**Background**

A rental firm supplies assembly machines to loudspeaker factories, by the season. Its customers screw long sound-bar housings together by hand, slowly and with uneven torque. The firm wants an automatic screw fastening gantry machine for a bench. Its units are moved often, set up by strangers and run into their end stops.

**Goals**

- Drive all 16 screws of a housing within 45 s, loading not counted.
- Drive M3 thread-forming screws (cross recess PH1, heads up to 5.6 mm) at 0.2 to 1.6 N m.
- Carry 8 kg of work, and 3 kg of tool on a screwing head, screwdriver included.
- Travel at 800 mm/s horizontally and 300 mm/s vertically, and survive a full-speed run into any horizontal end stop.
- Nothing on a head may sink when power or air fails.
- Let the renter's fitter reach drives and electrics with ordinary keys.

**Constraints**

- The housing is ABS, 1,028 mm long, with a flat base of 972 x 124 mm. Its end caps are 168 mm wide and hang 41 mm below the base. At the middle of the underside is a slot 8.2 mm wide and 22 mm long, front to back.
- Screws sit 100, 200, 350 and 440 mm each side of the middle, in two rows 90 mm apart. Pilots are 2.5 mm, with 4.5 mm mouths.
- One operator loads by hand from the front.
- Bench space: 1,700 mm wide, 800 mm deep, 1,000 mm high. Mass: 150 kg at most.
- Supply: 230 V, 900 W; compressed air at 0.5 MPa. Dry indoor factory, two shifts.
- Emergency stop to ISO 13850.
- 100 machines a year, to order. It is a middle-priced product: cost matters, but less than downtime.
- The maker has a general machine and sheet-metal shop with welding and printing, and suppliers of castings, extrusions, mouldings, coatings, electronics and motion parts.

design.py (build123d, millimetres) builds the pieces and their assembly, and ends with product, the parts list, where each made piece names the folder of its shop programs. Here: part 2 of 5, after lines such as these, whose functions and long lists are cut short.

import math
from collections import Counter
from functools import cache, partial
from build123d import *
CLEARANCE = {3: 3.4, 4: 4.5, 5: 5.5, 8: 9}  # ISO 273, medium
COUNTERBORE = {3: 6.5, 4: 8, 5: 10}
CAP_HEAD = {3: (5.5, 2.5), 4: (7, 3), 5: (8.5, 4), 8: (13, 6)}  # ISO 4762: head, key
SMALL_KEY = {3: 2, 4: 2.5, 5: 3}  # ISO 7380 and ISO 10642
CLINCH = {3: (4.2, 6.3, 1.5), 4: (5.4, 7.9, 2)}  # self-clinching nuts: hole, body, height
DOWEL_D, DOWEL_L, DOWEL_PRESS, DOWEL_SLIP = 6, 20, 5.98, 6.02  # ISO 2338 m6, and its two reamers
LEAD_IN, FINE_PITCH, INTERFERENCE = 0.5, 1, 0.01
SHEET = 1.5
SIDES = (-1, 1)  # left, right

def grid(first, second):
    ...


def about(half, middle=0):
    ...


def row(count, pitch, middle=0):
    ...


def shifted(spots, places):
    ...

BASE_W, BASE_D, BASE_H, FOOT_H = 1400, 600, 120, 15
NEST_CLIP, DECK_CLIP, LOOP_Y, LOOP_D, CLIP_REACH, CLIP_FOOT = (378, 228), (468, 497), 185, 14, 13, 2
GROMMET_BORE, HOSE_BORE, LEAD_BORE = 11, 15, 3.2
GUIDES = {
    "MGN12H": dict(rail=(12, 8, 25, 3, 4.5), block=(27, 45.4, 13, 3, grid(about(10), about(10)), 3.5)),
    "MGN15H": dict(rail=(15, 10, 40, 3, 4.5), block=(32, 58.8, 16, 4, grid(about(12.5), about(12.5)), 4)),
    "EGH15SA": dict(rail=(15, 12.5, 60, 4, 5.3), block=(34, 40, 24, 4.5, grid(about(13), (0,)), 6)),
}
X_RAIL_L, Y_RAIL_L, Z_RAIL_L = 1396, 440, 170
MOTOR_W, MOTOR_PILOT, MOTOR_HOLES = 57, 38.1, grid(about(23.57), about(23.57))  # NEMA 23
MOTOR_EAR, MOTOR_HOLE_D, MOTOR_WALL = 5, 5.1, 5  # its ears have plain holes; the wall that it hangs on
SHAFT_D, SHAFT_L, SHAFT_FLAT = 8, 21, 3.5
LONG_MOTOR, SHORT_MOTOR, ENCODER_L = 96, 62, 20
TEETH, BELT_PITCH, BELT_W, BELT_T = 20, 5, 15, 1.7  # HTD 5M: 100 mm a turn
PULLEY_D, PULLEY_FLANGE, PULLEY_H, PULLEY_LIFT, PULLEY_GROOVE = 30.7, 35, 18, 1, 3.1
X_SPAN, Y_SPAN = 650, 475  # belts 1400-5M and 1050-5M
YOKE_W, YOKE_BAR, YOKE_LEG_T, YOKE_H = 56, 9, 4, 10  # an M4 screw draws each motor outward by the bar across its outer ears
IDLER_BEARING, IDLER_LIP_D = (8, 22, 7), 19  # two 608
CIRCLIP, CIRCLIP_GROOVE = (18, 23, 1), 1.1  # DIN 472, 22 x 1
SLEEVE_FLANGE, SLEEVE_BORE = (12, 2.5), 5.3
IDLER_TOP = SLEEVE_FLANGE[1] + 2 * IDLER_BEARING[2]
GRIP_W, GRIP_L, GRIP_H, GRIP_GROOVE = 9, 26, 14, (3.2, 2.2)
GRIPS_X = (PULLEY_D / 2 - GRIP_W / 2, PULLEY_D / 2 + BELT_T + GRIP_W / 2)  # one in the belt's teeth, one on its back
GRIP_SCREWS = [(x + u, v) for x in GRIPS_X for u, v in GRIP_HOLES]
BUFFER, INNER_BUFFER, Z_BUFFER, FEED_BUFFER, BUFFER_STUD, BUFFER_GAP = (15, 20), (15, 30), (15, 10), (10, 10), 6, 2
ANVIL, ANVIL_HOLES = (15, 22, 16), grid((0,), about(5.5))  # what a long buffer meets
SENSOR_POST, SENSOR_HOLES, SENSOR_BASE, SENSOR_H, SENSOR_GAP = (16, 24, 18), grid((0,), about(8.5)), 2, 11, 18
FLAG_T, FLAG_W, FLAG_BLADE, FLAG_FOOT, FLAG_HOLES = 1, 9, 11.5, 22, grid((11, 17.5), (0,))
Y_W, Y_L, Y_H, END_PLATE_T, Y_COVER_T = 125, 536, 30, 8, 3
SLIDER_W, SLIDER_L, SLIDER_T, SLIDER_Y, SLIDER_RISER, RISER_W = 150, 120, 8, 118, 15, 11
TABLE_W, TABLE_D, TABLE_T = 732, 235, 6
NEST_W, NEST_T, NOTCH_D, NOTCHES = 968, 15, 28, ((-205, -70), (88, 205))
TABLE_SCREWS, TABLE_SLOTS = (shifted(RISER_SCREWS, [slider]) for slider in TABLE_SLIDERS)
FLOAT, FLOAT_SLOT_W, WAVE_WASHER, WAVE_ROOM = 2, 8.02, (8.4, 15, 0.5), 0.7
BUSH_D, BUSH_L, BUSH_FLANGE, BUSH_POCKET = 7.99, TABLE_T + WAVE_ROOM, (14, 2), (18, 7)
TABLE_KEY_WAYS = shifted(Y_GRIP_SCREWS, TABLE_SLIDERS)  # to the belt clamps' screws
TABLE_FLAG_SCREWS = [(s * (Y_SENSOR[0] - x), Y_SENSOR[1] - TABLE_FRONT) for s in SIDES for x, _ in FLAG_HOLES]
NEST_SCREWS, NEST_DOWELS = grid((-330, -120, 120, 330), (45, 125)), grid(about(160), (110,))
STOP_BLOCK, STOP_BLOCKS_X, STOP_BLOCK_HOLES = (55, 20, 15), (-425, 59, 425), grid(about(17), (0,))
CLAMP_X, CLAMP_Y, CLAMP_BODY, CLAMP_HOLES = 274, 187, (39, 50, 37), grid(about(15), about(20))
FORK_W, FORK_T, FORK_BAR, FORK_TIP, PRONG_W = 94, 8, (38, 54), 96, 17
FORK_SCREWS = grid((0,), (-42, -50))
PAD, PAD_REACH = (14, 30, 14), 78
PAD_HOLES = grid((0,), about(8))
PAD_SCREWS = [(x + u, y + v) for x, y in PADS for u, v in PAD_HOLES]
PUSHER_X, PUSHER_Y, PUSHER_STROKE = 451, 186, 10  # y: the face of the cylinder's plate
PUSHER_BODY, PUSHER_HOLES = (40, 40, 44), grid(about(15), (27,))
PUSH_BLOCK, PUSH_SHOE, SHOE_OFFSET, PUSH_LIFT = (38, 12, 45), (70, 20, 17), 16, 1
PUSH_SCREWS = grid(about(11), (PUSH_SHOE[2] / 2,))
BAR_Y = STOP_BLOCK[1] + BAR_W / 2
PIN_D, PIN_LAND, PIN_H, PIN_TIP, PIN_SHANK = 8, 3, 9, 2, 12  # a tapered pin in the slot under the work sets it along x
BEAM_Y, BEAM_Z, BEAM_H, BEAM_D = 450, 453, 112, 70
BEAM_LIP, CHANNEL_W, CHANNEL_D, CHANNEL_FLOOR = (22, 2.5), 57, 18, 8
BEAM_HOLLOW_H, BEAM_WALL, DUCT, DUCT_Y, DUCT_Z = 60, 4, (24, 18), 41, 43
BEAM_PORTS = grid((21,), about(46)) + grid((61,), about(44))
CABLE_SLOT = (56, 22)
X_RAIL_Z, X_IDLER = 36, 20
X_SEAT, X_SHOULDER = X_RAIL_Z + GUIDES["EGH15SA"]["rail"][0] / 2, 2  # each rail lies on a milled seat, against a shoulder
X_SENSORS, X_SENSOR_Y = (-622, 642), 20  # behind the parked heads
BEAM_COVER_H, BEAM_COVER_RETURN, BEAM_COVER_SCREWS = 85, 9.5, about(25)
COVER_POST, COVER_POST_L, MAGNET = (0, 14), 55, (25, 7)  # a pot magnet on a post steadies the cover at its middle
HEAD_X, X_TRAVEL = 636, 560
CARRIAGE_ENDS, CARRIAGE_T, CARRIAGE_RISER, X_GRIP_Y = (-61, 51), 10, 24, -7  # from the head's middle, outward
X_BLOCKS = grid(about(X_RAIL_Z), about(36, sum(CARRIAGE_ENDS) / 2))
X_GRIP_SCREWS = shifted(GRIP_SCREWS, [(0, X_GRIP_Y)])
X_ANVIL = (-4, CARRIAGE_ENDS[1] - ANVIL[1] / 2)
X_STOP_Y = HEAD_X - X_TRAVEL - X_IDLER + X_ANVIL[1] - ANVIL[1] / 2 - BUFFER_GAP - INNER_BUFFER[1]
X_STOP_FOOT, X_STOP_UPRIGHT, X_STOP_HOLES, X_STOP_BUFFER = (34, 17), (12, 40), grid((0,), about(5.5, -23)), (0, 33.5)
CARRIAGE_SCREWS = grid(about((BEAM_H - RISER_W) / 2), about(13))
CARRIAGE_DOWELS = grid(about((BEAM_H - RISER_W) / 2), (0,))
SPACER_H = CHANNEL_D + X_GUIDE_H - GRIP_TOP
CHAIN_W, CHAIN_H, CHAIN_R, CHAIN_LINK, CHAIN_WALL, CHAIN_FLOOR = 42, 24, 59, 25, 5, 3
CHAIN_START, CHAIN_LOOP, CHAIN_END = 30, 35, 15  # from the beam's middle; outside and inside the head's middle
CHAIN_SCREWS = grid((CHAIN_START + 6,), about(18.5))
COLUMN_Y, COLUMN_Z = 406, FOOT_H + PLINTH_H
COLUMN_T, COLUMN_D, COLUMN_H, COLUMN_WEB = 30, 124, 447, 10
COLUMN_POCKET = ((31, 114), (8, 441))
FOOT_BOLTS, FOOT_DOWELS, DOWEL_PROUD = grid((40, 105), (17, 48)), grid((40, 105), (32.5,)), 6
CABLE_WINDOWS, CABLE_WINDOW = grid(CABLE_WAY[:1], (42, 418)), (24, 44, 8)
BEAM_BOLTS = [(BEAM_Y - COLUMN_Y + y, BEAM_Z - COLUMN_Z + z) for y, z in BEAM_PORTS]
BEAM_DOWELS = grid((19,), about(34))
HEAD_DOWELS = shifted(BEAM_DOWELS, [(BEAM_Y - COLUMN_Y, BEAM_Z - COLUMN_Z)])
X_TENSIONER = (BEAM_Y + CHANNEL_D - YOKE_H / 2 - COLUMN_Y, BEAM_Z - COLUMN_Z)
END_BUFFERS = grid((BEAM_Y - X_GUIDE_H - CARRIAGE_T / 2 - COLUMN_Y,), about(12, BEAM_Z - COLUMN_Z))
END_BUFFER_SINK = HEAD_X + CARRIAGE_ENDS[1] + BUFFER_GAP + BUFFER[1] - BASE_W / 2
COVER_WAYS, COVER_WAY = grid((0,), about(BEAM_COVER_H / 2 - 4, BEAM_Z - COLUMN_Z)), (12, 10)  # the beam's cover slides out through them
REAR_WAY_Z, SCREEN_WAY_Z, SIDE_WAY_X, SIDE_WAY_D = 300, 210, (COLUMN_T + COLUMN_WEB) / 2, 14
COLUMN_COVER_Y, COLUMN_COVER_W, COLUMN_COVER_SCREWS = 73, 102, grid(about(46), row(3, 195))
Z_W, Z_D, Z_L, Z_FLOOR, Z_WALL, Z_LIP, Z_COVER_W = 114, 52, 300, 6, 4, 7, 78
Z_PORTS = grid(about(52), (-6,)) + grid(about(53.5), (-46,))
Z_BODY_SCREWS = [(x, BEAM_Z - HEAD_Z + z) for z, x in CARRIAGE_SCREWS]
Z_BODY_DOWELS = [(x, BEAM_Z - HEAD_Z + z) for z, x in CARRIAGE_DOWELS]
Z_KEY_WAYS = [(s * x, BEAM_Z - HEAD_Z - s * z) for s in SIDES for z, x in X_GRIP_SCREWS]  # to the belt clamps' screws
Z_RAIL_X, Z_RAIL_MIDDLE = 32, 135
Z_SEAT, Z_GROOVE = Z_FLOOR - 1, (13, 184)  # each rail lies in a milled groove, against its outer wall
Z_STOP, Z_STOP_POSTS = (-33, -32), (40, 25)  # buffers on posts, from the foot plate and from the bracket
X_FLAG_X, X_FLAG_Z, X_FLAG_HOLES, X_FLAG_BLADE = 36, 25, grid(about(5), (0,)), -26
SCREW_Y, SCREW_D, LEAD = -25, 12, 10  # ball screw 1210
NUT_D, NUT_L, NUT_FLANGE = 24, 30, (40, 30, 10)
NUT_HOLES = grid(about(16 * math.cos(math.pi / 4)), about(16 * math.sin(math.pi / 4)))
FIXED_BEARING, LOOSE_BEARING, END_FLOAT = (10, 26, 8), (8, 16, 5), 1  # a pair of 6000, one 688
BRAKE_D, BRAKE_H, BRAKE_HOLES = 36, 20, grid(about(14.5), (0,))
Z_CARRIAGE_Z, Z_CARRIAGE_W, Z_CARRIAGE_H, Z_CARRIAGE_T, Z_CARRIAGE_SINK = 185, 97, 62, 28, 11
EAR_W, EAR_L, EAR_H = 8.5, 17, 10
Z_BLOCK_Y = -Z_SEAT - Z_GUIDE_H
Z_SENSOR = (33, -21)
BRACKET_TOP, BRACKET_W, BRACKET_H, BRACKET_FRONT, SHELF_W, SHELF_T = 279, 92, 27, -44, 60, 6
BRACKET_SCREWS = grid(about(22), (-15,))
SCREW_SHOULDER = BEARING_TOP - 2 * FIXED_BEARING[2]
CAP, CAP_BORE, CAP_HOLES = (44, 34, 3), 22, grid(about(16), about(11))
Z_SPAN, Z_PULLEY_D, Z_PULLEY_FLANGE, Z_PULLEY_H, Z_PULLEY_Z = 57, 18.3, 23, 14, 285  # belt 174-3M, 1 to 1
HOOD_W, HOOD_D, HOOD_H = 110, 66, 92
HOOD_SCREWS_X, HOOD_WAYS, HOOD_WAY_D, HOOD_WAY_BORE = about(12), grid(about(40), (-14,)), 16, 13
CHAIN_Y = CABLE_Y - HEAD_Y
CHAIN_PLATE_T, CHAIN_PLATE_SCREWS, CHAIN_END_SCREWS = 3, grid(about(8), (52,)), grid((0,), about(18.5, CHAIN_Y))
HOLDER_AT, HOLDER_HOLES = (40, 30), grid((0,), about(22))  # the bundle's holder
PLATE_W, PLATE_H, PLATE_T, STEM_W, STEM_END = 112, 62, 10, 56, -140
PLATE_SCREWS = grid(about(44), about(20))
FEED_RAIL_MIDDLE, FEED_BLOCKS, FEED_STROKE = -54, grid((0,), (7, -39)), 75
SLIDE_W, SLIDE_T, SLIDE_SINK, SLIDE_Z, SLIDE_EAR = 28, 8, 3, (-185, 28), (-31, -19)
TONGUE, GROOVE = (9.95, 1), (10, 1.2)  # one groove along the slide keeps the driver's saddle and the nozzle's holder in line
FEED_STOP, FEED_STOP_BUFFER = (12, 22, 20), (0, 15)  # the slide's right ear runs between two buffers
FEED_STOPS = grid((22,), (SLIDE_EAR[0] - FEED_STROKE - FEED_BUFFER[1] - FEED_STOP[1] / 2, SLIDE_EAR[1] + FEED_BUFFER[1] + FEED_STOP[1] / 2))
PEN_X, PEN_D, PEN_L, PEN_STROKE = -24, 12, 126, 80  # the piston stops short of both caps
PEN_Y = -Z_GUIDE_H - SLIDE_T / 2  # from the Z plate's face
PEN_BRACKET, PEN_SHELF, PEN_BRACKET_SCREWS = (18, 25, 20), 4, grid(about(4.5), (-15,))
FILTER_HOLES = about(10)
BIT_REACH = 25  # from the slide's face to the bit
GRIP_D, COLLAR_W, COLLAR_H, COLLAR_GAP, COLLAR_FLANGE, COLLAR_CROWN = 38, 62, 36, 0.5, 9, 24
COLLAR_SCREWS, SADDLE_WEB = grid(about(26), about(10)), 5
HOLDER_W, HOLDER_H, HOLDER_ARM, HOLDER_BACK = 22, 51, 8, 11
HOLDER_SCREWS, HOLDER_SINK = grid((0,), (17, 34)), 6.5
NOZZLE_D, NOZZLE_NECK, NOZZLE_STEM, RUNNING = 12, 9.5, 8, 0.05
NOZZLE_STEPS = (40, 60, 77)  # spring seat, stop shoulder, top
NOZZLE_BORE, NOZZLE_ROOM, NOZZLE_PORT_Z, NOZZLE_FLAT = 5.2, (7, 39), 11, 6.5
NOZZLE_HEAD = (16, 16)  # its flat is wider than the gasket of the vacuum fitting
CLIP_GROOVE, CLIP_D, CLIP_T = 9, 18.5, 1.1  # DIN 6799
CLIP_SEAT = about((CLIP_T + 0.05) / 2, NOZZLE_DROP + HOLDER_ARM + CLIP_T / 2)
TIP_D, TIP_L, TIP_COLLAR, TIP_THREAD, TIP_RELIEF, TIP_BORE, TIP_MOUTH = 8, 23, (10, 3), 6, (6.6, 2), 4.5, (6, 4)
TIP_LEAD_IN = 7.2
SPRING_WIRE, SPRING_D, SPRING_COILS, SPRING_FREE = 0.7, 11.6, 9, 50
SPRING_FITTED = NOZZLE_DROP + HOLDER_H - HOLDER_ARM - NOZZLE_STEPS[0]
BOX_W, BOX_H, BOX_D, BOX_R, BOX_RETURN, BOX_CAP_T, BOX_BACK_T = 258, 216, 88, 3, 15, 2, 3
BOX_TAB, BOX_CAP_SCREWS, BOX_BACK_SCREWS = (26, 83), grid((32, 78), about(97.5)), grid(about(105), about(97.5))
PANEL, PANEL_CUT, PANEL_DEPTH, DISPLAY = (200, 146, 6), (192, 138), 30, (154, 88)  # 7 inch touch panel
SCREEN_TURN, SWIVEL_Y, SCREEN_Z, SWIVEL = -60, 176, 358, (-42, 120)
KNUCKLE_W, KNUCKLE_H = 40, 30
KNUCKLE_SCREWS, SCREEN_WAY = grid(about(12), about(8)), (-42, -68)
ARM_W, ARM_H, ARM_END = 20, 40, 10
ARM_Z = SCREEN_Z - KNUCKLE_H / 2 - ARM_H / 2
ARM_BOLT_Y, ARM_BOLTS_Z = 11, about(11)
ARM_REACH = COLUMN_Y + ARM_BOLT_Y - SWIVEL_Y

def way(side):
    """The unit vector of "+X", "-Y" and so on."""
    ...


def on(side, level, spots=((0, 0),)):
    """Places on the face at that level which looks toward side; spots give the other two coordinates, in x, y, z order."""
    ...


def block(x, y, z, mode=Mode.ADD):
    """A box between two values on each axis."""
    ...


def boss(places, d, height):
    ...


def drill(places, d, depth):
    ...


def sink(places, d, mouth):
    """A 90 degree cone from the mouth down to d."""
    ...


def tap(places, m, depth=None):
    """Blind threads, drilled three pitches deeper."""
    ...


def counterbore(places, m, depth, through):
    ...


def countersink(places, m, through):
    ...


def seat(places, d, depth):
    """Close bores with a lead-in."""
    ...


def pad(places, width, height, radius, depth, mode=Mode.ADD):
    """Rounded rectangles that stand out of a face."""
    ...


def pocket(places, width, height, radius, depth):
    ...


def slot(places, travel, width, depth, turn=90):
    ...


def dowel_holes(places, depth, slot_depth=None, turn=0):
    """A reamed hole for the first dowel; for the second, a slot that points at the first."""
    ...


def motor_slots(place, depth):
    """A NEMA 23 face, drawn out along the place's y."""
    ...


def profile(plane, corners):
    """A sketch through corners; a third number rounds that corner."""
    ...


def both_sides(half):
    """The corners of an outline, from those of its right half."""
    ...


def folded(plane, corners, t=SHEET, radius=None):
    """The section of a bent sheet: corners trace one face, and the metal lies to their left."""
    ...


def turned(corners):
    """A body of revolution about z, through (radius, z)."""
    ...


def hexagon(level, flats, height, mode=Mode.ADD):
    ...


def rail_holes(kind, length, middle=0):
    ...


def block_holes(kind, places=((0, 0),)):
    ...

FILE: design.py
# ================================================================ Fixture
def make_table():
    with BuildPart() as table:
        pad(on("+Z", 0, [(0, TABLE_D / 2)]), TABLE_W, TABLE_D, 3, TABLE_T)
        countersink(on("+Z", TABLE_T, TABLE_SCREWS), 5, TABLE_T)
        slot(on("+Z", TABLE_T, TABLE_SLOTS), FLOAT, FLOAT_SLOT_W, TABLE_T, turn=0)
        drill(on("+Z", TABLE_T, NEST_SCREWS), 4, TABLE_T)
        drill(on("+Z", TABLE_T, TABLE_FLAG_SCREWS), 3, TABLE_T)
        drill(on("+Z", TABLE_T, TABLE_KEY_WAYS), COUNTERBORE[3], TABLE_T)
        seat(on("+Z", TABLE_T, NEST_DOWELS), DOWEL_PRESS, TABLE_T)
    return table.part


def make_nest_plate():
    """Two notches let the fingers under the work."""
    notches = [corner for a, b in NOTCHES for corner in ((a, 0, 3), (a, NOTCH_D, 8), (b, NOTCH_D, 8), (b, 0, 1))]
    with BuildPart() as nest:
        extrude(profile(Plane.XY, notches + both_sides([(NEST_W / 2, 0, 2), (NEST_W / 2, TABLE_D, 2)])), NEST_T, dir=way("+Z"))
        counterbore(on("+Z", NEST_T, NEST_SCREWS), 4, 5, NEST_T)
        drill(on("+Z", NEST_T, TABLE_KEY_WAYS), COUNTERBORE[3], NEST_T)
        dowel_holes(on("-Z", 0, NEST_DOWELS), NEST_T)
        seat(on("+Z", NEST_T, [(0, BAR_Y)]), DOWEL_PRESS, NEST_T)
        drill(on("-Z", 0, TABLE_SLOTS), *BUSH_POCKET)
        tap(on("-Z", 0, grid(about(NEST_CLIP[0] + CLIP_REACH), NEST_CLIP[1:])), 4, 9)
        drill(on("+Z", NEST_T, shifted(STOP_BLOCK_HOLES, grid(STOP_BLOCKS_X, (STOP_BLOCK[1] / 2,)))), 4, NEST_T)
        drill(on("+Z", NEST_T, shifted(CLAMP_HOLES, grid(about(CLAMP_X), (CLAMP_Y,)))), 4, NEST_T)
        drill(on("+Z", NEST_T, shifted(PUSHER_HOLES, grid(about(PUSHER_X), (PUSHER_Y,)))), 4, NEST_T)
    return nest.part


def make_front_stop():
    width, depth, height = STOP_BLOCK
    with BuildPart() as stop:
        pad(on("+Z", 0), width, depth, 2, height)
        counterbore(on("+Z", height, STOP_BLOCK_HOLES), 4, 5, height)
    return stop.part


def make_pusher_upright():
    width, depth, height = PUSH_BLOCK
    with BuildPart() as upright:
        pad(on("-Y", 0, [(0, height / 2)]), width, height, 1.5, depth)
        drill(on("+Y", 0, PUSH_SCREWS), CLEARANCE[4], depth)
    return upright.part


def make_pusher_shoe():
    """Pushes the work against the front stops."""
    width, depth, height = PUSH_SHOE
    with BuildPart() as shoe:
        pad(on("-Y", 0, [(SHOE_OFFSET, 0)]), width, height, 1.5, depth)
        counterbore(on("-Y", -depth, [(x, 0) for x, _ in PUSH_SCREWS]), 4, 7.5, depth)
    return shoe.part


def make_clamp_fork():
    """Lengths are from the lever's pivot."""
    edge, inner = FORK_W / 2, FORK_W / 2 - PRONG_W
    with BuildPart() as fork:
        extrude(profile(Plane.XY, both_sides([(inner, -FORK_BAR[1], 5), (inner, -FORK_TIP, 3), (edge, -FORK_TIP, 3), (edge, -FORK_BAR[0], 6)])),
                FORK_T, dir=way("+Z"))
        drill(on("+Z", FORK_T, FORK_SCREWS), CLEARANCE[4], FORK_T)
        drill(on("+Z", FORK_T, PAD_SCREWS), CLEARANCE[3], FORK_T)
    return fork.part


def make_clamp_pad():
    width, length, height = PAD
    with BuildPart() as piece:
        pad(on("-Z", 0), width, length, 2, height)
        tap(on("+Z", 0, PAD_HOLES), 3, 9)
    return piece.part


# ================================================================ Gantry
def make_left_column():
    """Hollowed from the outside, for the cables and the bolts' heads."""
    (y0, y1), (z0, z1) = COLUMN_POCKET
    with BuildPart() as column:
        extrude(profile(Plane.YZ, [(0, 0, 3), (COLUMN_D, 0, 3), (COLUMN_D, COLUMN_H, 3), (0, COLUMN_H, 3)]), COLUMN_T, dir=way("-X"))
        pocket(on("-X", -COLUMN_T, [((y0 + y1) / 2, (z0 + z1) / 2)]), y1 - y0, z1 - z0, 8, COLUMN_T - COLUMN_WEB)
        drill(on("+X", 0, FOOT_BOLTS + BEAM_BOLTS), CLEARANCE[8], COLUMN_WEB)
        dowel_holes(on("+X", 0, FOOT_DOWELS), COLUMN_WEB, DOWEL_PROUD + 1)
        dowel_holes(on("+X", 0, HEAD_DOWELS), COLUMN_WEB, turn=90)
        drill(on("+X", 0, [X_TENSIONER]), CLEARANCE[5], COLUMN_WEB)
        pocket(on("+X", 0, CABLE_WINDOWS), *CABLE_WINDOW, COLUMN_WEB)
        slot(on("+X", 0, COVER_WAYS), *COVER_WAY, COLUMN_T, turn=0)
        drill(on("+X", 0, END_BUFFERS), BUFFER[0] + 4, END_BUFFER_SINK)
        tap(on("+X", -END_BUFFER_SINK, END_BUFFERS), 4, BUFFER_STUD + 1)
        tap(on("-X", -COLUMN_T, shifted(COLUMN_COVER_SCREWS, [(COLUMN_COVER_Y, COLUMN_H / 2)])), 4)
        tap(on("-Y", 0, [(-COLUMN_T / 2, BEAM_Z - COLUMN_Z + z) for z in BEAM_COVER_SCREWS]), 4)
        drill(on("+Y", COLUMN_D, [(-SIDE_WAY_X, REAR_WAY_Z)]), SIDE_WAY_D, COLUMN_D - y1)
    return column.part


def make_right_column():
    """It also carries the screen's arm and cable."""
    with BuildPart() as column:
        mirror(make_left_column(), Plane.YZ)
        tap(on("+X", COLUMN_T, [(ARM_BOLT_Y, ARM_Z - COLUMN_Z + z) for z in ARM_BOLTS_Z]), 8)
        drill(on("-Y", 0, [(SIDE_WAY_X, SCREEN_WAY_Z)]), SIDE_WAY_D, COLUMN_POCKET[0][0])
    return column.part


def make_column_cover():
    with BuildPart() as cover:
        pad(on("+Z", 0), COLUMN_COVER_W, COLUMN_H, 3, SHEET)
        drill(on("+Z", SHEET, COLUMN_COVER_SCREWS), CLEARANCE[4], SHEET)
    return cover.part


def beam_section():
    """As extruded: a belt channel between two lands for the rails, a hollow behind it, and a cable duct above and below."""
    top, (lip, lip_t), channel = BEAM_H / 2, BEAM_LIP, CHANNEL_W / 2
    upper = [(BEAM_D, top, 2), (-lip, top, 1), (-lip, top - lip_t, 1), (-X_SHOULDER, top - lip_t, 1), (-X_SHOULDER, channel), (CHANNEL_D, channel)]
    outside = profile(Plane.XY, upper + [(corner[0], -corner[1], *corner[2:]) for corner in reversed(upper)])
    near, far = CHANNEL_D + CHANNEL_FLOOR, BEAM_D - BEAM_WALL
    with BuildSketch(Plane.YZ) as section:
        add(outside)
        with Locations(((near + far) / 2, 0)):
            RectangleRounded(far - near, BEAM_HOLLOW_H, 1, mode=Mode.SUBTRACT)
        with Locations(*grid((DUCT_Y,), about(DUCT_Z))):
            RectangleRounded(*DUCT, 1, mode=Mode.SUBTRACT)
        with Locations(*grid((8.5,), about(47))):
            RectangleRounded(9, 10, 2, mode=Mode.SUBTRACT)
    return section.sketch


# Where each belt drive stands on the channel's floor: y runs from the idler to the motor, z out of the channel
X_DRIVES = [Plane((s * X_IDLER, CHANNEL_D, 0), x_dir=(0, 0, -s), z_dir=way("-Y")).location for s in SIDES]


def make_beam():
    with BuildPart() as beam:
        extrude(beam_section(), BASE_W / 2, both=True)
        block(about(BASE_W / 2), (-X_SHOULDER, 0), about(X_SEAT), Mode.SUBTRACT)
        pocket(on("+Y", BEAM_D, grid(about(BASE_W / 2), (0,))), 130, BEAM_HOLLOW_H - 2, 6, BEAM_D - CHANNEL_D - MOTOR_WALL)  # the motors' way in, and their seats
        pocket(on("+Z", BEAM_H / 2, [(0, DUCT_Y)]), *CABLE_SLOT, 6, BEAM_WALL)
        for drive in X_DRIVES:
            motor_slots(drive * Pos(0, X_SPAN), CHANNEL_FLOOR)
            drill([drive * Pos(*hole) for hole in [(0, 0), *shifted(X_STOP_HOLES, [(X_ANVIL[0], X_STOP_Y)])]], 5, CHANNEL_FLOOR)
        drill(on("-Y", CHANNEL_D, [COVER_POST]), 4, CHANNEL_FLOOR)
        seat(on("-X", -BASE_W / 2, BEAM_DOWELS) + on("+X", BASE_W / 2, BEAM_DOWELS), DOWEL_PRESS, DOWEL_L / 2 + 3)
        tap(on("-Y", 0, grid(rail_holes("EGH15SA", X_RAIL_L), about(X_RAIL_Z))), 4)
        tap(on("-X", -BASE_W / 2, BEAM_PORTS) + on("+X", BASE_W / 2, BEAM_PORTS), 8)
        tap(on("-Z", -BEAM_H / 2, [(x + along, X_SENSOR_Y) for x in X_SENSORS for _, along in SENSOR_HOLES]), 3, 11)
        tap(on("+Z", BEAM_H / 2, [(s * x, DUCT_Y + y) for s in SIDES for x, y in CHAIN_SCREWS]), 3)
    return beam.part


def make_beam_cover():
    half, length = BEAM_COVER_H / 2, BASE_W / 2 + COLUMN_T
    with BuildPart() as cover:
        extrude(folded(Plane.YZ, [(BEAM_COVER_RETURN, half), (0, half), (0, -half), (BEAM_COVER_RETURN, -half)]), length, both=True)
        for s, v in grid(SIDES, SIDES):  # the returns end at the columns
            block((s * (BASE_W / 2 - 1), s * length), (0, BEAM_COVER_RETURN), (v * (half - 4), v * half), Mode.SUBTRACT)
        drill(on("-Y", 0, grid(about((BASE_W + COLUMN_T) / 2), BEAM_COVER_SCREWS)), CLEARANCE[5], SHEET)
    return cover.part


def make_x_carriage():
    """Runs behind the beam's cover; its two risers reach past that to the head"""
    with BuildPart() as carriage:
        block(about(BEAM_H / 2), CARRIAGE_ENDS, (0, CARRIAGE_RISER))
        block(about(BEAM_H / 2 - RISER_W), CARRIAGE_ENDS, (CARRIAGE_T, CARRIAGE_RISER), Mode.SUBTRACT)
        counterbore(on("+Z", CARRIAGE_T, block_holes("EGH15SA", X_BLOCKS)), 4, 4.8, CARRIAGE_T)
        for _, y in X_BLOCKS[:2]:  # room for the key at the blocks' screws
            block(about(BEAM_H / 2), about(6, y), (CARRIAGE_T, CARRIAGE_RISER), Mode.SUBTRACT)
        pocket(on("+Z", CARRIAGE_T, [(0, CARRIAGE_ENDS[0])]), 40, 28, 5.5, CARRIAGE_T)  # passes the cover's post
        counterbore(on("+Z", CARRIAGE_T, X_GRIP_SCREWS), 3, 5, CARRIAGE_T)
        countersink(on("+Z", CARRIAGE_T, shifted(ANVIL_HOLES, [X_ANVIL])), 4, CARRIAGE_T)
        tap(on("+Z", CARRIAGE_RISER, CARRIAGE_SCREWS), 5)
        seat(on("+Z", CARRIAGE_RISER, CARRIAGE_DOWELS), DOWEL_PRESS, CARRIAGE_RISER)
    return carriage.part


def make_x_stop():
    """Carries the inner buffer; y is from the buffer's seat"""
    with BuildPart() as stop:
        for length, height in (X_STOP_FOOT, X_STOP_UPRIGHT):
            block(about(BUFFER[0] / 2), (-length, 0), (0, height))
        drill(on("-Z", 0, X_STOP_HOLES), CLEARANCE[5], X_STOP_FOOT[1])
        drill(on("+Y", 0, [X_STOP_BUFFER]), 4, X_STOP_UPRIGHT[0])
    return stop.part


def make_motor_yoke():
    """The nut plate of an X motor, whose screws are worked from behind the beam"""
    edge, inner = YOKE_W / 2, YOKE_W / 2 - YOKE_BAR
    with BuildPart() as yoke:
        extrude(profile(Plane.XY, both_sides([(inner, inner, 6), (inner, -edge), (edge, -edge), (edge, edge)])), YOKE_LEG_T, dir=way("+Z"))
        block(about(12), (inner, edge), (0, YOKE_H))
        drill(on("-Z", 0, MOTOR_HOLES), 4, YOKE_LEG_T)
        drill(on("+Y", edge, [(0, YOKE_H / 2)]), 4, YOKE_BAR)
    return yoke.part


def make_grip_spacer():
    """Sets the X belt's clamps down into the channel"""
    with BuildPart() as spacer:
        block(about(10, sum(GRIPS_X) / 2 - 1), about(GRIP_L / 2), (0, SPACER_H))
        drill(on("+Z", SPACER_H, GRIP_SCREWS), CLEARANCE[3], SPACER_H)
    return spacer.part


# ================================================================ Z modules
def z_section():
    edge, wall, lip, corner = Z_W / 2, Z_W / 2 - Z_WALL, Z_W / 2 - Z_LIP, Z_W / 2 - 10
    groove = [(edge, -24), (edge - 1, -25), (edge - 1, -27), (edge, -28)]
    return profile(Plane.XY, both_sides([(edge, 0, 1), *groove, (edge, -Z_D, 1.5), (lip, -Z_D, 0.5), (lip, -41, 1), (wall, -38, 1),
                                         (wall, -11, 1), (corner, -11, 1), (corner, -Z_FLOOR, 0.5)]))


def make_z_profile():
    with BuildPart() as body:
        extrude(z_section(), Z_L, dir=way("+Z"))
        notch = Z_L - BRACKET_TOP + SHELF_T + 1
        pocket(on("+Y", 0, [(0, Z_L)]), SHELF_W + 24, 2 * notch, 6, Z_FLOOR)  # for the motor's shelf, the belt and two leads
        drill(on("+Y", 0, grid(about(Z_RAIL_X), rail_holes("MGN12H", Z_RAIL_L, Z_RAIL_MIDDLE))), 3, Z_FLOOR)
        drill(on("+Y", 0, shifted(X_FLAG_HOLES, [(X_FLAG_X, X_FLAG_Z)])), 3, Z_FLOOR)
        grooves = about(Z_RAIL_X - (Z_GROOVE[0] - GUIDES["MGN12H"]["rail"][0]) / 2)
        pocket(on("-Y", -Z_FLOOR, grid(grooves, (Z_RAIL_MIDDLE,))), *Z_GROOVE, 5.5, Z_FLOOR - Z_SEAT)
        drill(on("+Y", 0, Z_KEY_WAYS), COUNTERBORE[3], Z_FLOOR)
        countersink(on("+Y", 0, shifted(BRACKET_SCREWS, [(0, BRACKET_TOP)])), 5, Z_FLOOR)
        countersink(on("-Y", -Z_FLOOR, Z_BODY_SCREWS), 5, Z_FLOOR)
        dowel_holes(on("+Y", 0, Z_BODY_DOWELS), Z_FLOOR, turn=90)
        tap(on("-Z", 0, Z_PORTS) + on("+Z", Z_L, Z_PORTS), 3, 9)
    return body.part


def make_z_foot_plate():
    """Holds the screw's lower bearing and its brake."""
    with BuildPart() as plate:
        pad(on("-Z", 0, [(0, -Z_D / 2)]), Z_W, Z_D, 1.5, END_PLATE_T)
        drill(on("+Z", 0, Z_PORTS), CLEARANCE[3], END_PLATE_T)
        drill(on("+Z", 0, [(0, SCREW_Y)]), 13, END_PLATE_T)
        seat(on("+Z", 0, [(0, SCREW_Y)]), LOOSE_BEARING[1], LOOSE_BEARING[2] + END_FLOAT)
        drill(on("+Z", 0, shifted(BRAKE_HOLES, [(0, SCREW_Y)])), 3, END_PLATE_T)
        drill(on("+Z", 0, [Z_STOP]), 4, END_PLATE_T)
        tap(on("-Y", -Z_D, [(0, -END_PLATE_T / 2)]), 3)
    return plate.part


def make_z_top_plate():
    with BuildPart() as plate:
        pad(on("+Z", 0, [(0, (HOOD_D - Z_D) / 2)]), Z_W, HOOD_D + Z_D, 1.5, END_PLATE_T)
        drill(on("-Z", 0, Z_PORTS), CLEARANCE[3], END_PLATE_T)
        drill(on("-Z", 0, CHAIN_PLATE_SCREWS + shifted(HOLDER_HOLES, grid(about(HOLDER_AT[0]), HOLDER_AT[1:]))), 3, END_PLATE_T)
        tap(on("-Y", -Z_D, [(0, END_PLATE_T / 2)]), 3)
    return plate.part


def make_z_cover():
    with BuildPart() as cover:
        pad(on("+Z", 0), Z_COVER_W, Z_L + 2 * END_PLATE_T, 2, SHEET)
        drill(on("+Z", SHEET, grid((0,), about((Z_L + END_PLATE_T) / 2))), 3.8, SHEET)
    return cover.part


def make_z_bracket():
    """The housing of the screw's fixed bearings, with the motor's shelf behind it"""
    edge, shelf, rear = BRACKET_W / 2, SHELF_W / 2, HOOD_D - SHEET
    with BuildPart() as bracket:
        extrude(profile(Plane.XY, both_sides([(edge, BRACKET_FRONT), (edge, -Z_FLOOR), (shelf, -Z_FLOOR, 6), (shelf, rear, 2)])), BRACKET_H, dir=way("-Z"))
        block(about(edge), (-Z_FLOOR, rear), (-BRACKET_H, -SHELF_T), Mode.SUBTRACT)
        drill(on("+Z", 0, [(0, SCREW_Y)]), CAP_BORE, BRACKET_H)
        seat(on("+Z", 0, [(0, SCREW_Y)]), FIXED_BEARING[1], BRACKET_TOP - SCREW_SHOULDER)
        motor_slots(Pos(0, SCREW_Y + Z_SPAN), SHELF_T)
        tap(on("+Z", 0, shifted(CAP_HOLES, [(0, SCREW_Y)])), 3, 6)
        tap(on("+Y", -Z_FLOOR, BRACKET_SCREWS), 5)
        tap(on("+Y", rear, grid(HOOD_SCREWS_X, (-SHELF_T / 2,))), 3)
        tap(on("-Z", -BRACKET_H, [(Z_SENSOR[0] + along, Z_SENSOR[1]) for _, along in SENSOR_HOLES]), 3, 6)
        tap(on("-Z", -BRACKET_H, [Z_STOP]), 4, BUFFER_STUD + 1)
    return bracket.part


def make_bearing_cap():
    """Keeps the outer rings in their seat"""
    with BuildPart() as cap:
        pad(on("+Z", 0), CAP[0], CAP[1], 3, CAP[2])
        drill(on("-Z", 0), CAP_BORE, CAP[2])
        drill(on("-Z", 0, CAP_HOLES), CLEARANCE[3], CAP[2])
    return cap.part


def make_motor_hood():
    """Heights are from its upper edge."""
    edge, inner = HOOD_W / 2, HOOD_W / 2 - 4
    with BuildPart() as hood:
        extrude(folded(Plane.XY, [(edge, 0.5), (edge, HOOD_D), (-edge, HOOD_D), (-edge, 0.5)]), HOOD_H - 4, dir=way("-Z"))
        extrude(folded(Plane.YZ, [(0.5, -HOOD_H), (HOOD_D, -HOOD_H), (HOOD_D, 8 - HOOD_H)]), inner, both=True)
        for s in SIDES:  # the sides come down to the floor
            block((s * edge, s * (edge - SHEET)), (0.5, HOOD_D - 4), (-HOOD_H, 4 - HOOD_H))
        drill(on("+Y", HOOD_D, grid(HOOD_SCREWS_X, (BRACKET_TOP - SHELF_T / 2 - Z_L + 0.5,))), CLEARANCE[3], SHEET)
        drill(on("+Y", HOOD_D, HOOD_WAYS), HOOD_WAY_D, SHEET)
    return hood.part


def make_chain_plate():
    """Carries the drag chain's moving end"""
    with BuildPart() as plate:
        pad(on("+Z", 0, [(0, CHAIN_Y - 10)]), 28, 68, 3, CHAIN_PLATE_T)
        drill(on("-Z", 0, CHAIN_PLATE_SCREWS + CHAIN_END_SCREWS), CLEARANCE[3], CHAIN_PLATE_T)
    return plate.part


def make_z_carriage():
    """Takes the ball nut; four ears pass the cover's edges. y is from the face that lies on the guide blocks."""
    edge, top, axis = Z_CARRIAGE_W / 2, Z_CARRIAGE_H / 2, [(0, SCREW_Y - Z_BLOCK_Y)]
    with BuildPart() as carriage:
        block(about(edge), (-Z_CARRIAGE_T, 0), about(top))
        block(about(17.5), (0, 9), about(top))
        for s, v in grid(SIDES, SIDES):
            block((s * edge, s * (edge - EAR_W)), (-Z_CARRIAGE_T - EAR_H, 0), (v * top, v * (top - EAR_L)))
        drill(on("+Z", top, axis), SCREW_D + 1, Z_CARRIAGE_H)
        seat(on("+Z", top, axis), NUT_D, NUT_L + 1)
        tap(on("+Z", top, shifted(NUT_HOLES, axis)), 4)
        tap(on("+Z", top, [(Z_SENSOR[0], Z_SENSOR[1] - Z_BLOCK_Y - x) for x, _ in FLAG_HOLES]), 3)
        counterbore(on("-Y", -Z_CARRIAGE_T, block_holes("MGN12H", grid(about(Z_RAIL_X), (0,)))), 3, Z_CARRIAGE_SINK, Z_CARRIAGE_T)
        tap(on("-Y", -Z_CARRIAGE_T - EAR_H, PLATE_SCREWS), 4)
    return carriage.part


# ================================================================ Driver slides
def make_z_plate():
    edge, top, stem = PLATE_W / 2, PLATE_H / 2, STEM_W / 2
    with BuildPart() as plate:
        extrude(profile(Plane.XZ, both_sides([(stem, STEM_END, 3), (stem, -top, 6), (edge, -top, 2), (edge, top, 2)])), PLATE_T, dir=way("-Y"))
        counterbore(on("-Y", -PLATE_T, PLATE_SCREWS), 4, 2.5, PLATE_T)
        drill(on("+Y", 0, grid((0,), rail_holes("MGN12H", Z_RAIL_L, FEED_RAIL_MIDDLE))), 3, PLATE_T)
        drill(on("+Y", 0, shifted(PEN_BRACKET_SCREWS, [(PEN_X, top)])), 3, PLATE_T)
        countersink(on("+Y", 0, shifted(ANVIL_HOLES, FEED_STOPS)), 4, PLATE_T)
        tap(on("-X", -edge, grid((-PLATE_T / 2,), FILTER_HOLES)) + on("+X", edge, grid((-PLATE_T / 2,), FILTER_HOLES)), 3)
    return plate.part


def make_feed_stop():
    width, length, height = FEED_STOP
    with BuildPart() as stop:
        block(about(width / 2), about(length / 2), (0, height))
        tap(on("-Z", 0, ANVIL_HOLES), 4, 7)
        tap(on("+Y", length / 2, [FEED_STOP_BUFFER]), 4, BUFFER_STUD + 1)
    return stop.part


def make_cylinder_bracket():
    """An angle; the nut on the pen cylinder's M8 x 1 nose clamps its shelf."""
    width, reach, height = PEN_BRACKET
    with BuildPart() as bracket:
        block(about(width / 2), (-reach, 0), (-PEN_SHELF, 0))
        block(about(width / 2), (-6, 0), (-height, 0))
        drill(on("+Z", 0, [(0, PEN_Y)]), 8.2, PEN_SHELF)
        drill(on("+Y", 0, PEN_BRACKET_SCREWS), CLEARANCE[3], 6)
    return bracket.part


def make_driver_slide():
    """The cylinder pushes its left ear; the right one meets the buffers."""
    edge, ear = SLIDE_W / 2, 7 - PEN_X
    (low, high), (ear_low, ear_high) = SLIDE_Z, SLIDE_EAR
    with BuildPart() as slide:
        extrude(profile(Plane.XZ, both_sides([(edge, low, 2), (edge, ear_low, 3.5), (ear, ear_low, 1), (ear, ear_high, 1), (edge, ear_high, 3.5), (edge, high, 2)])),
                SLIDE_T, dir=way("-Y"))
        block(about(GROOVE[0] / 2), (-SLIDE_T, GROOVE[1] - SLIDE_T), SLIDE_Z, Mode.SUBTRACT)
        counterbore(on("-Y", -SLIDE_T, block_holes("MGN12H", FEED_BLOCKS[:1])), 3, SLIDE_SINK, SLIDE_T)
        drill(on("+Y", 0, block_holes("MGN12H", FEED_BLOCKS[1:])), CLEARANCE[3], SLIDE_T)
        drill(on("+Y", 0, shifted(HOLDER_SCREWS, [(0, low)])), 4, SLIDE_T)
        drill(on("+Z", ear_high, [(PEN_X, -SLIDE_T / 2)]), 4, ear_high - ear_low)
    return slide.part


def make_driver_saddle():
    """The rear half of the split clamp, about the driver's axis."""
    with BuildPart() as saddle:
        block(about(COLLAR_W / 2), (COLLAR_GAP, BIT_REACH), about(COLLAR_H / 2))
        block(about(TONGUE[0] / 2), (BIT_REACH, BIT_REACH + TONGUE[1]), about(COLLAR_H / 2))
        drill(on("+Z", COLLAR_H / 2), GRIP_D, COLLAR_H)
        counterbore(on("-Y", 0, block_holes("MGN12H")), 3, BIT_REACH - SADDLE_WEB, BIT_REACH)
        tap(on("-Y", COLLAR_GAP, COLLAR_SCREWS), 4)
    return saddle.part


def make_driver_cap():
    """The front half: four screws draw it across the gap onto the driver's grip."""
    with BuildPart() as cap:
        extrude(profile(Plane.XY, both_sides([(COLLAR_W / 2, -COLLAR_GAP), (COLLAR_W / 2, -COLLAR_FLANGE), (22, -COLLAR_FLANGE, 5.5),
                                              (17, -19), (7, -COLLAR_CROWN)])), COLLAR_H / 2, both=True)
        drill(on("+Z", COLLAR_H / 2), GRIP_D, COLLAR_H)
        counterbore(on("-Y", -COLLAR_CROWN, COLLAR_SCREWS), 4, COLLAR_CROWN - COLLAR_FLANGE + 1, COLLAR_CROWN)
    return cap.part


def make_nozzle_holder():
    """A C whose two arms guide the nozzle, about the bit's axis."""
    edge = HOLDER_W / 2
    with BuildPart() as holder:
        extrude(profile(Plane.XY, both_sides([(edge, BIT_REACH), (edge, -5), (5, -edge)])), HOLDER_H, dir=way("+Z"))
        block(about(edge), (-edge, BIT_REACH - HOLDER_BACK), (HOLDER_ARM, HOLDER_H - HOLDER_ARM), Mode.SUBTRACT)
        block(about(TONGUE[0] / 2), (BIT_REACH, BIT_REACH + TONGUE[1]), (0, HOLDER_H))
        seat(on("-Z", 0), NOZZLE_D, HOLDER_ARM)
        drill(on("+Z", HOLDER_H), NOZZLE_STEM, HOLDER_ARM)
        counterbore(on("-Y", BIT_REACH - HOLDER_BACK, HOLDER_SCREWS), 4, HOLDER_SINK, HOLDER_BACK + TONGUE[1])
    return holder.part

def make_nozzle_sleeve():
    """The vacuum enters by the M5 port; the bit's shank seals the upper bore."""
    spring_seat, shoulder, top = NOZZLE_STEPS
    body, neck, stem = (NOZZLE_D - RUNNING) / 2, NOZZLE_NECK / 2, (NOZZLE_STEM - RUNNING) / 2
    low, high = CLIP_SEAT
    with BuildPart() as sleeve:
        turned([(0, 0), (body, 0), (body, low), (CLIP_GROOVE / 2, low), (CLIP_GROOVE / 2, high), (body, high),
                (body, spring_seat), (neck, spring_seat), (neck, shoulder), (stem, shoulder), (stem, top - LEAD_IN), (stem - LEAD_IN, top), (0, top)])
        boss(on("+Z", 0), *NOZZLE_HEAD)
        drill(on("-Z", 0), NOZZLE_BORE, top)
        drill(on("-Z", 0), *NOZZLE_ROOM)
        drill(on("-Z", 0), TIP_D, TIP_THREAD + 1.5)
        block((NOZZLE_FLAT, NOZZLE_HEAD[0]), about(body), about(5.5, NOZZLE_PORT_Z), Mode.SUBTRACT)
        drill(on("+X", NOZZLE_FLAT, [(0, NOZZLE_PORT_Z)]), 5, NOZZLE_FLAT)
    return sleeve.part


def make_suction_tip():
    """Screwed into the sleeve, M8 x 1, by its knurled collar; its mouth takes the head of an M3 screw."""
    r, collar, relief = TIP_D / 2, TIP_COLLAR[0] / 2, TIP_RELIEF[0] / 2
    with BuildPart() as tip:
        turned([(0, -TIP_L), (r, -TIP_L), (r, -TIP_COLLAR[1]), (collar, -TIP_COLLAR[1]), (collar, 0), (relief, 0), (relief, TIP_RELIEF[1]),
                (r, TIP_RELIEF[1]), (r, TIP_THREAD - LEAD_IN), (r - LEAD_IN, TIP_THREAD), (0, TIP_THREAD)])
        drill(on("-Z", -TIP_L), TIP_BORE, TIP_L + TIP_THREAD)
        drill(on("-Z", -TIP_L), *TIP_MOUTH)
        sink(on("-Z", -TIP_L), TIP_MOUTH[0], TIP_LEAD_IN)
    return tip.part


def make_nozzle_spring():
    with BuildPart() as spring:
        boss(on("+Z", 0), SPRING_D, SPRING_FITTED)
        drill(on("-Z", 0), SPRING_D - 2 * SPRING_WIRE, SPRING_FITTED)
    return spring.part


# ================================================================ Screen
def make_screen_shell():
    """Face, roof and floor in one, with returns for the back and tabs for the end caps."""
    edge, top, low = BOX_W / 2, BOX_H / 2, BOX_H / 2 - BOX_RETURN
    with BuildPart() as shell:
        extrude(folded(Plane.YZ, [(BOX_D, low), (BOX_D, top), (0, top), (0, 0)], radius=BOX_R), edge, dir=way("+X"))
        block((edge - 5, edge), (BOX_TAB[0] - 2, BOX_D), (low, top), Mode.SUBTRACT)
        extrude(folded(Plane.XZ.offset(-BOX_TAB[0]), [(edge, low), (edge, top), (edge - 10, top)], radius=BOX_R), BOX_TAB[1] - BOX_TAB[0], dir=way("+Y"))
        mirror(about=Plane.YZ)
        mirror(about=Plane.XY)
        pocket(on("-Y", 0), *PANEL_CUT, 1, SHEET)
        drill(on("-X", -edge, BOX_CAP_SCREWS) + on("+X", edge, BOX_CAP_SCREWS) + on("+Y", BOX_D, BOX_BACK_SCREWS), CLINCH[3][0], SHEET)
    return shell.part


def make_screen_cap():
    with BuildPart() as cap:
        pad(on("+X", 0, [((BOX_D + BOX_BACK_T) / 2, 0)]), BOX_D + BOX_BACK_T, BOX_H, BOX_R + SHEET, BOX_CAP_T)
        drill(on("-X", 0, BOX_CAP_SCREWS), 3.8, BOX_CAP_T)
    return cap.part


def make_screen_back():
    """Hangs the box on the knuckle"""
    with BuildPart() as back:
        pad(on("+Y", 0), BOX_W - 1, BOX_H - 6, 2, BOX_BACK_T)
        drill(on("-Y", 0, BOX_BACK_SCREWS), 3.8, BOX_BACK_T)
        drill(on("-Y", 0, shifted(KNUCKLE_SCREWS, [(SWIVEL[0], 0)])), CLEARANCE[5], BOX_BACK_T)
        drill(on("-Y", 0, [SCREEN_WAY]), SIDE_WAY_D, BOX_BACK_T)
    return back.part


def make_screen_knuckle():
    """One bolt clamps it on the arm, at the angle that suits the operator"""
    face = BOX_D + BOX_BACK_T - SWIVEL[1]
    with BuildPart() as knuckle:
        extrude(profile(Plane.XY, both_sides([(KNUCKLE_W / 2, face), (KNUCKLE_W / 2, 14, 12)])), KNUCKLE_H / 2, both=True)
        drill(on("+Z", KNUCKLE_H / 2), CLEARANCE[8], KNUCKLE_H)
        tap(on("-Y", face, KNUCKLE_SCREWS), 5)
    return knuckle.part


def make_screen_arm():
    """A flat bar from the right column to the swivel"""
    with BuildPart() as arm:
        block(about(ARM_W / 2), (-ARM_END, ARM_REACH + ARM_END), about(ARM_H / 2))
        tap(on("+Z", ARM_H / 2), 8)
        drill(on("+X", ARM_W / 2, grid((ARM_REACH,), ARM_BOLTS_Z)), CLEARANCE[8], ARM_W)
    return arm.part


# ================================================================ Standard parts
def sold_as(name, part):
    part.label = name
    return part


def shank(m, length):
    return [(0, -length), (m / 2 - 0.1 * m, -length), (m / 2, 0.1 * m - length)]


@cache
def cap_screw(m, length):
    head, key = CAP_HEAD[m]
    with BuildPart() as screw:
        turned([*shank(m, length), (m / 2, 0), (head / 2, 0), (head / 2, 0.9 * m), (head / 2 - 0.1 * m, m), (0, m)])
        hexagon(m, key, -0.55 * m, Mode.SUBTRACT)
    return sold_as(f"ISO4762 M{m}x{length}", screw.part)


@cache
def button_screw(m, length):
    with BuildPart() as screw:
        turned([*shank(m, length), (m / 2, 0), (0.95 * m, 0), (0.95 * m, 0.2 * m, 0.2 * m), (0.42 * m, 0.55 * m), (0, 0.55 * m)])
        hexagon(0.55 * m, SMALL_KEY[m], -0.35 * m, Mode.SUBTRACT)
    return sold_as(f"ISO7380 M{m}x{length}", screw.part)


@cache
def sunk_screw(m, length):
    with BuildPart() as screw:
        turned([*shank(m, length), (m / 2, -0.62 * m), (1.12 * m, 0), (0, 0)])
        hexagon(0, SMALL_KEY[m], -0.45 * m, Mode.SUBTRACT)
    return sold_as(f"ISO10642 M{m}x{length}", screw.part)


def set_screw(m, length):
    with BuildPart() as screw:
        turned([*shank(m, length), (m / 2, 0), (0, 0)])
        hexagon(0, m / 2, -m / 2, Mode.SUBTRACT)
    return sold_as(f"ISO4026 M{m}x{length}", screw.part)


def dowel(length):
    with BuildPart() as pin:
        boss(on("+Z", 0), DOWEL_D, length)
        chamfer(pin.edges().filter_by(GeomType.CIRCLE), 0.6)
    return sold_as(f"ISO2338 {DOWEL_D}x{length}", pin.part)


def ring(bore, outside, width, name=""):
    with BuildPart() as piece:
        boss(on("+Z", 0), outside, width)
        drill(on("-Z", 0), bore, width)
    return sold_as(name, piece.part)


def nut(m, flats, height, name=""):
    with BuildPart() as piece:
        hexagon(0, flats, height)
        drill(on("-Z", 0), m, height)
    return sold_as(name, piece.part)


def clinch_nut(m):
    hole, body, height = CLINCH[m]
    with BuildPart() as piece:
        turned([(m / 2, -0.9), (hole / 2, -0.9), (hole / 2, 0), (body / 2, 0), (body / 2, height), (m / 2, height)])
    return sold_as(f"CLINCH M{m}", piece.part)


def clinch_stud(m, length):
    with BuildPart() as piece:
        boss(on("+Z", 0), m, length)
        chamfer(piece.edges().sort_by(Axis.Z)[-1], 0.1 * m)
    return sold_as(f"STUD M{m}x{length}", piece.part)


def make_circlip():
    with BuildPart() as clip:
        add(ring(*CIRCLIP))
        block((0, CIRCLIP[1]), about(3), (0, CIRCLIP[2]), Mode.SUBTRACT)
    return clip.part


def e_clip():
    with BuildPart() as clip:
        add(ring(CLIP_GROOVE, CLIP_D, CLIP_T))
        block((0, CLIP_D), about(3.8), (0, CLIP_T), Mode.SUBTRACT)
    return sold_as(f"DIN6799 {CLIP_GROOVE}", clip.part)


def make_foot():
    with BuildPart() as foot:
        turned([(0, -FOOT_H), (11, -FOOT_H, 2), (13, 0), (4, 0), (4, 16), (0, 16)])
    return foot.part


def studded_puck(d, height):
    """A buffer or a pot magnet, on its M4 stud."""
    with BuildPart() as puck:
        turned([*shank(4, BUFFER_STUD), (2, 0), (d / 2, 0), (d / 2, height, 1), (0, height)])
    return puck.part


def make_hex_post(length):
    """An M4 stud below, an M4 thread above."""
    with BuildPart() as post:
        turned([*shank(4, BUFFER_STUD), (2, 0), (0, 0)])
        hexagon(0, 7, length)
        drill(on("+Z", length), 4, BUFFER_STUD + 2)
    return post.part


def make_floating_bush():
    with BuildPart() as bush:
        boss(on("+Z", 0), BUSH_D, BUSH_L)
        boss(on("+Z", BUSH_L), *BUSH_FLANGE)
        drill(on("-Z", 0), CLEARANCE[5], BUSH_L + BUSH_FLANGE[1])
    return bush.part


def make_locating_pin():
    with BuildPart() as pin:
        turned([*shank(DOWEL_D, PIN_SHANK), (DOWEL_D / 2, 0), (PIN_D / 2, 0), (PIN_D / 2, PIN_LAND), (PIN_TIP / 2, PIN_H), (0, PIN_H)])
    return pin.part


def make_lid_knob():
    with BuildPart() as knob:
        turned([(0, 0), (5, 0), (5, 8, 2), (10, 10), (10, 14, 2), (0, 14)])
        drill(on("-Z", 0), 4, 8)
    return knob.part


CLIP_AXIS = (CLIP_REACH, 0, LOOP_D / 2 + 1)


def make_hose_clip():
    """A P-clip, about its screw; the bundle runs along y."""
    x, _, z = CLIP_AXIS
    with BuildPart() as clip:
        block((-5, x), about(5), (0, CLIP_FOOT))
        boss(on("+Y", -5, [(x, z)]), LOOP_D + 1.8, 10)
        drill(on("+Y", 5, [(x, z)]), LOOP_D, 10)
        drill(on("-Z", 0), CLEARANCE[4], CLIP_FOOT)
    return clip.part


def make_grommet(hole, wall, bore=GROMMET_BORE):
    r = hole / 2
    with BuildPart() as grommet:
        turned([(bore / 2, -1.5), (r + 1.5, -1.5, 1), (r + 1.5, 0), (r, 0), (r, wall), (r + 1.5, wall), (r + 1.5, wall + 1.5, 1), (bore / 2, wall + 1.5)])
    return grommet.part


def make_column_grommet():
    """Pushed into a drilled hole."""
    r = SIDE_WAY_D / 2
    with BuildPart() as grommet:
        turned([(GROMMET_BORE / 2, -8), (r, -8), (r, 0), (r + 1.5, 0), (r + 1.5, 1.5, 1), (GROMMET_BORE / 2, 1.5)])
    return grommet.part


# ================================================================ Guides and drives
def make_rail(kind, length):
    """Along y, standing on z = 0."""
    width, height, _, m, sunk = GUIDES[kind]["rail"]
    with BuildPart() as rail:
        block(about(width / 2), about(length / 2), (0, height))
        for s in SIDES:  # the raceways
            block((s * width / 2, s * (width / 2 - 1.2)), about(length / 2), (height - 4, height - 1.5), Mode.SUBTRACT)
        holes = on("+Z", height, grid((0,), rail_holes(kind, length)))
        drill(holes, m + 0.5, height)
        drill(holes, CAP_HEAD[m][0] + 0.5, sunk)
    return rail.part


def make_guide_block(kind):
    rail_w, rail_h, _, m, _ = GUIDES[kind]["rail"]
    width, length, top, underside, holes, depth = GUIDES[kind]["block"]
    play = 0.03
    with BuildPart() as carriage:
        block(about(width / 2), about(length / 2 - 6), (underside, top))
        block(about(width / 2 - 0.3), about(length / 2), (underside, top - 0.5))  # return caps with wipers
        block(about(rail_w / 2 + play), about(length / 2), (0, rail_h + play), Mode.SUBTRACT)
        for s in SIDES:  # the rows of balls
            block((s * (rail_w / 2 + play), s * (rail_w / 2 - 1.2 + play)), about(length / 2), (rail_h - 4 + play, rail_h - 1.5 - play))
        drill(on("+Z", top, holes), m, depth)
    return carriage.part


ROTOR_D, MOTOR_PLUG = 35, (MOTOR_W / 2 + 6, ENCODER_L / 2)


def make_stepper(length):
    """NEMA 23 with an encoder under the rear cap and a keyed socket on its side."""
    with BuildPart() as motor:
        pad(on("-Z", 0), MOTOR_W, MOTOR_W, 4, 11)
        pad(on("-Z", 0), MOTOR_W - 1, MOTOR_W - 1, 12, length - ENCODER_L)
        pad(on("-Z", ENCODER_L - length), MOTOR_W, MOTOR_W, 8, ENCODER_L)
        boss(on("+Z", 0), MOTOR_PILOT, 1.6)
        block((0, MOTOR_PLUG[0] + 6), about(9), (2 - length, ENCODER_L - length))
        drill(on("+Z", 0, MOTOR_HOLES), MOTOR_HOLE_D, MOTOR_EAR)
        drill(on("+Z", -MOTOR_EAR, MOTOR_HOLES), 13, length)
        drill(on("+Z", -11), ROTOR_D + 0.4, length - ENCODER_L - 20)
        drill(on("+Z", 1.6), SHAFT_D + 0.06, length - 4)
    return motor.part


def make_stepper_rotor(length):
    with BuildPart() as rotor:
        boss(on("-Z", SHAFT_L), SHAFT_D, SHAFT_L + length - 8)
        boss(on("-Z", -11.1), ROTOR_D, length - ENCODER_L - 20.2)
        block((SHAFT_FLAT, SHAFT_D), about(SHAFT_D), (5, SHAFT_L), Mode.SUBTRACT)
    return rotor.part


def toothed_wheel(d, flange, height, groove):
    boss(on("+Z", 0), d, height)
    with Locations((0, 0, height / 2)), PolarLocations(d / 2 - groove / 6, TEETH):
        Cylinder(groove / 2, height, mode=Mode.SUBTRACT)
    boss(on("+Z", 0) + on("-Z", height), flange, 1)


def make_pulley(d, flange, height, groove, m, sides=("+X",)):
    """With a set screw from each of these sides."""
    with BuildPart() as pulley:
        toothed_wheel(d, flange, height, groove)
        drill(on("-Z", 0), SHAFT_D, height)
        for side in sides:
            drill(on(side, d / 2, [(0, height / 2)]), m, d / 2)
    return pulley.part


def make_idler():
    with BuildPart() as idler:
        toothed_wheel(PULLEY_D, PULLEY_FLANGE, PULLEY_H, PULLEY_GROOVE)
        drill(on("-Z", 0), IDLER_LIP_D, PULLEY_H)
        seat(on("+Z", PULLEY_H), IDLER_BEARING[1] - INTERFERENCE, PULLEY_LIFT + PULLEY_H - SLEEVE_FLANGE[1])
        drill(on("-Z", IDLER_TOP - PULLEY_LIFT), CIRCLIP[1], CIRCLIP_GROOVE)
    return idler.part


def make_belt(span, d, width, thickness):
    """Round a wheel at the origin and one at y = span, without its teeth"""
    with BuildPart() as belt:
        with BuildSketch(Pos(0, span / 2)):
            SlotCenterToCenter(span, d + 2 * thickness, rotation=90)
            SlotCenterToCenter(span, d, rotation=90, mode=Mode.SUBTRACT)
        extrude(amount=width)
    return belt.part


BRAKE_SEAT, BRAKE_FLAT = 10, 4.2
JOURNAL_D = LOOSE_BEARING[0] + 0.005  # ground to k5


def make_ball_screw():
    """Bought with its ends machined; heights are from the foot plate."""
    r, low, high = SCREW_D / 2, JOURNAL_D / 2, FIXED_BEARING[0] / 2
    top = Z_PULLEY_Z + Z_PULLEY_H - 1
    with BuildPart() as screw:
        turned([*shank(2 * low, 6), (low, 0), (BRAKE_SEAT / 2, 0), (BRAKE_SEAT / 2, BRAKE_H + 2), (r, BRAKE_H + 2), (r, SCREW_SHOULDER),
                (high, SCREW_SHOULDER), (high, Z_PULLEY_Z), (SHAFT_D / 2, Z_PULLEY_Z), (SHAFT_D / 2, top), (0, top)])
        block((BRAKE_FLAT, r), about(r), (0, BRAKE_H), Mode.SUBTRACT)
        block((SHAFT_FLAT, r), about(r), (Z_PULLEY_Z + 1, top), Mode.SUBTRACT)
    return screw.part


def make_ball_nut():
    across, flats, thickness = NUT_FLANGE
    with BuildPart() as piece:
        boss(on("+Z", 0), across, thickness)
        block(about(across), about(flats / 2), (0, thickness), Mode.INTERSECT)
        boss(on("-Z", 0), NUT_D - 0.04, NUT_L)
        drill(on("+Z", thickness), SCREW_D + 0.06, NUT_L + thickness)
        drill(on("+Z", thickness, NUT_HOLES), CLEARANCE[4], thickness)
    return piece.part


def make_brake():
    with BuildPart() as brake:
        boss(on("+Z", 0), BRAKE_D, BRAKE_H)
        drill(on("-Z", 0), 13, BRAKE_H)
        drill(on("+Z", BRAKE_H - 2), 24.4, 3.2)
        drill(on("-Z", 0, BRAKE_HOLES), CLEARANCE[3], BRAKE_H)
    return brake.part


def make_brake_disc():
    with BuildPart() as disc:
        add(ring(BRAKE_SEAT, 24, 3))
        block((BRAKE_FLAT, BRAKE_SEAT), about(4), (0, 3))
    return disc.part


def make_home_sensor():
    """A fork light barrier; the flag passes along y."""
    with BuildPart() as sensor:
        block(about(6.7), about(SENSOR_POST[1] / 2), (0, SENSOR_BASE))
        for s in SIDES:
            block((s * 3, s * 6.7), about(3.5), (0, SENSOR_H))
        drill(on("-Z", 0, SENSOR_HOLES), 3.2, SENSOR_BASE)
    return sensor.part


CHAIN_RUN = HEAD_X + CHAIN_LOOP - CHAIN_START


def chain_straight(x0, x1, z0):
    """Links between x0 and x1: two side bands with cross bars above and below."""
    joints = [x1 - k * CHAIN_LINK for k in range(1, round((x1 - x0) / CHAIN_LINK))]
    inner = CHAIN_W - 2 * CHAIN_WALL
    block((x0, x1), about(CHAIN_W / 2), (z0, z0 + CHAIN_H))
    block((x0, x1), about(inner / 2), (z0 + CHAIN_FLOOR, z0 + CHAIN_H - CHAIN_FLOOR), Mode.SUBTRACT)
    with Locations(*((x, 0, z0 + CHAIN_H / 2) for x in joints)):
        Box(9, inner, CHAIN_H, mode=Mode.SUBTRACT)
    with Locations(*((x, 0, z0 + CHAIN_H) for x in joints)):
        Box(3, CHAIN_W, 14, mode=Mode.SUBTRACT)


def chain_bend():
    """The half turn, which leaves the floor at the origin."""
    middle = CHAIN_R + CHAIN_H / 2
    with BuildSketch(Plane.YZ) as section:
        with Locations((0, CHAIN_H / 2)):
            Rectangle(CHAIN_W, CHAIN_H)
            Rectangle(CHAIN_W - 2 * CHAIN_WALL, CHAIN_H - 2 * CHAIN_FLOOR, mode=Mode.SUBTRACT)
    revolve(section.sketch, Axis((0, 0, middle), way("-Y")), 180)
    with Locations(*(Pos(0, 0, middle) * Rot(0, turn, 0) * Pos(CHAIN_R - CHAIN_H / 2, 0, 0) for turn in row(6, 24, -12))):
        Box(14, CHAIN_W, 1.5, mode=Mode.SUBTRACT)


def make_chain_run():
    """The part of a drag chain that lies on the beam, as one piece"""
    with BuildPart() as chain:
        chain_bend()
        split(bisect_by=Plane.XY.offset(CHAIN_H - 0.5), keep=Keep.BOTTOM)
        chain_straight(-CHAIN_RUN, 0, 0)
        drill(on("-Z", 0, shifted(CHAIN_SCREWS, [(-HEAD_X - CHAIN_LOOP, 0)])), CLEARANCE[3], CHAIN_H)
        drill(on("+Z", CHAIN_H, shifted(CHAIN_SCREWS, [(-HEAD_X - CHAIN_LOOP, 0)])), 7, CHAIN_H - 4)
    return chain.part
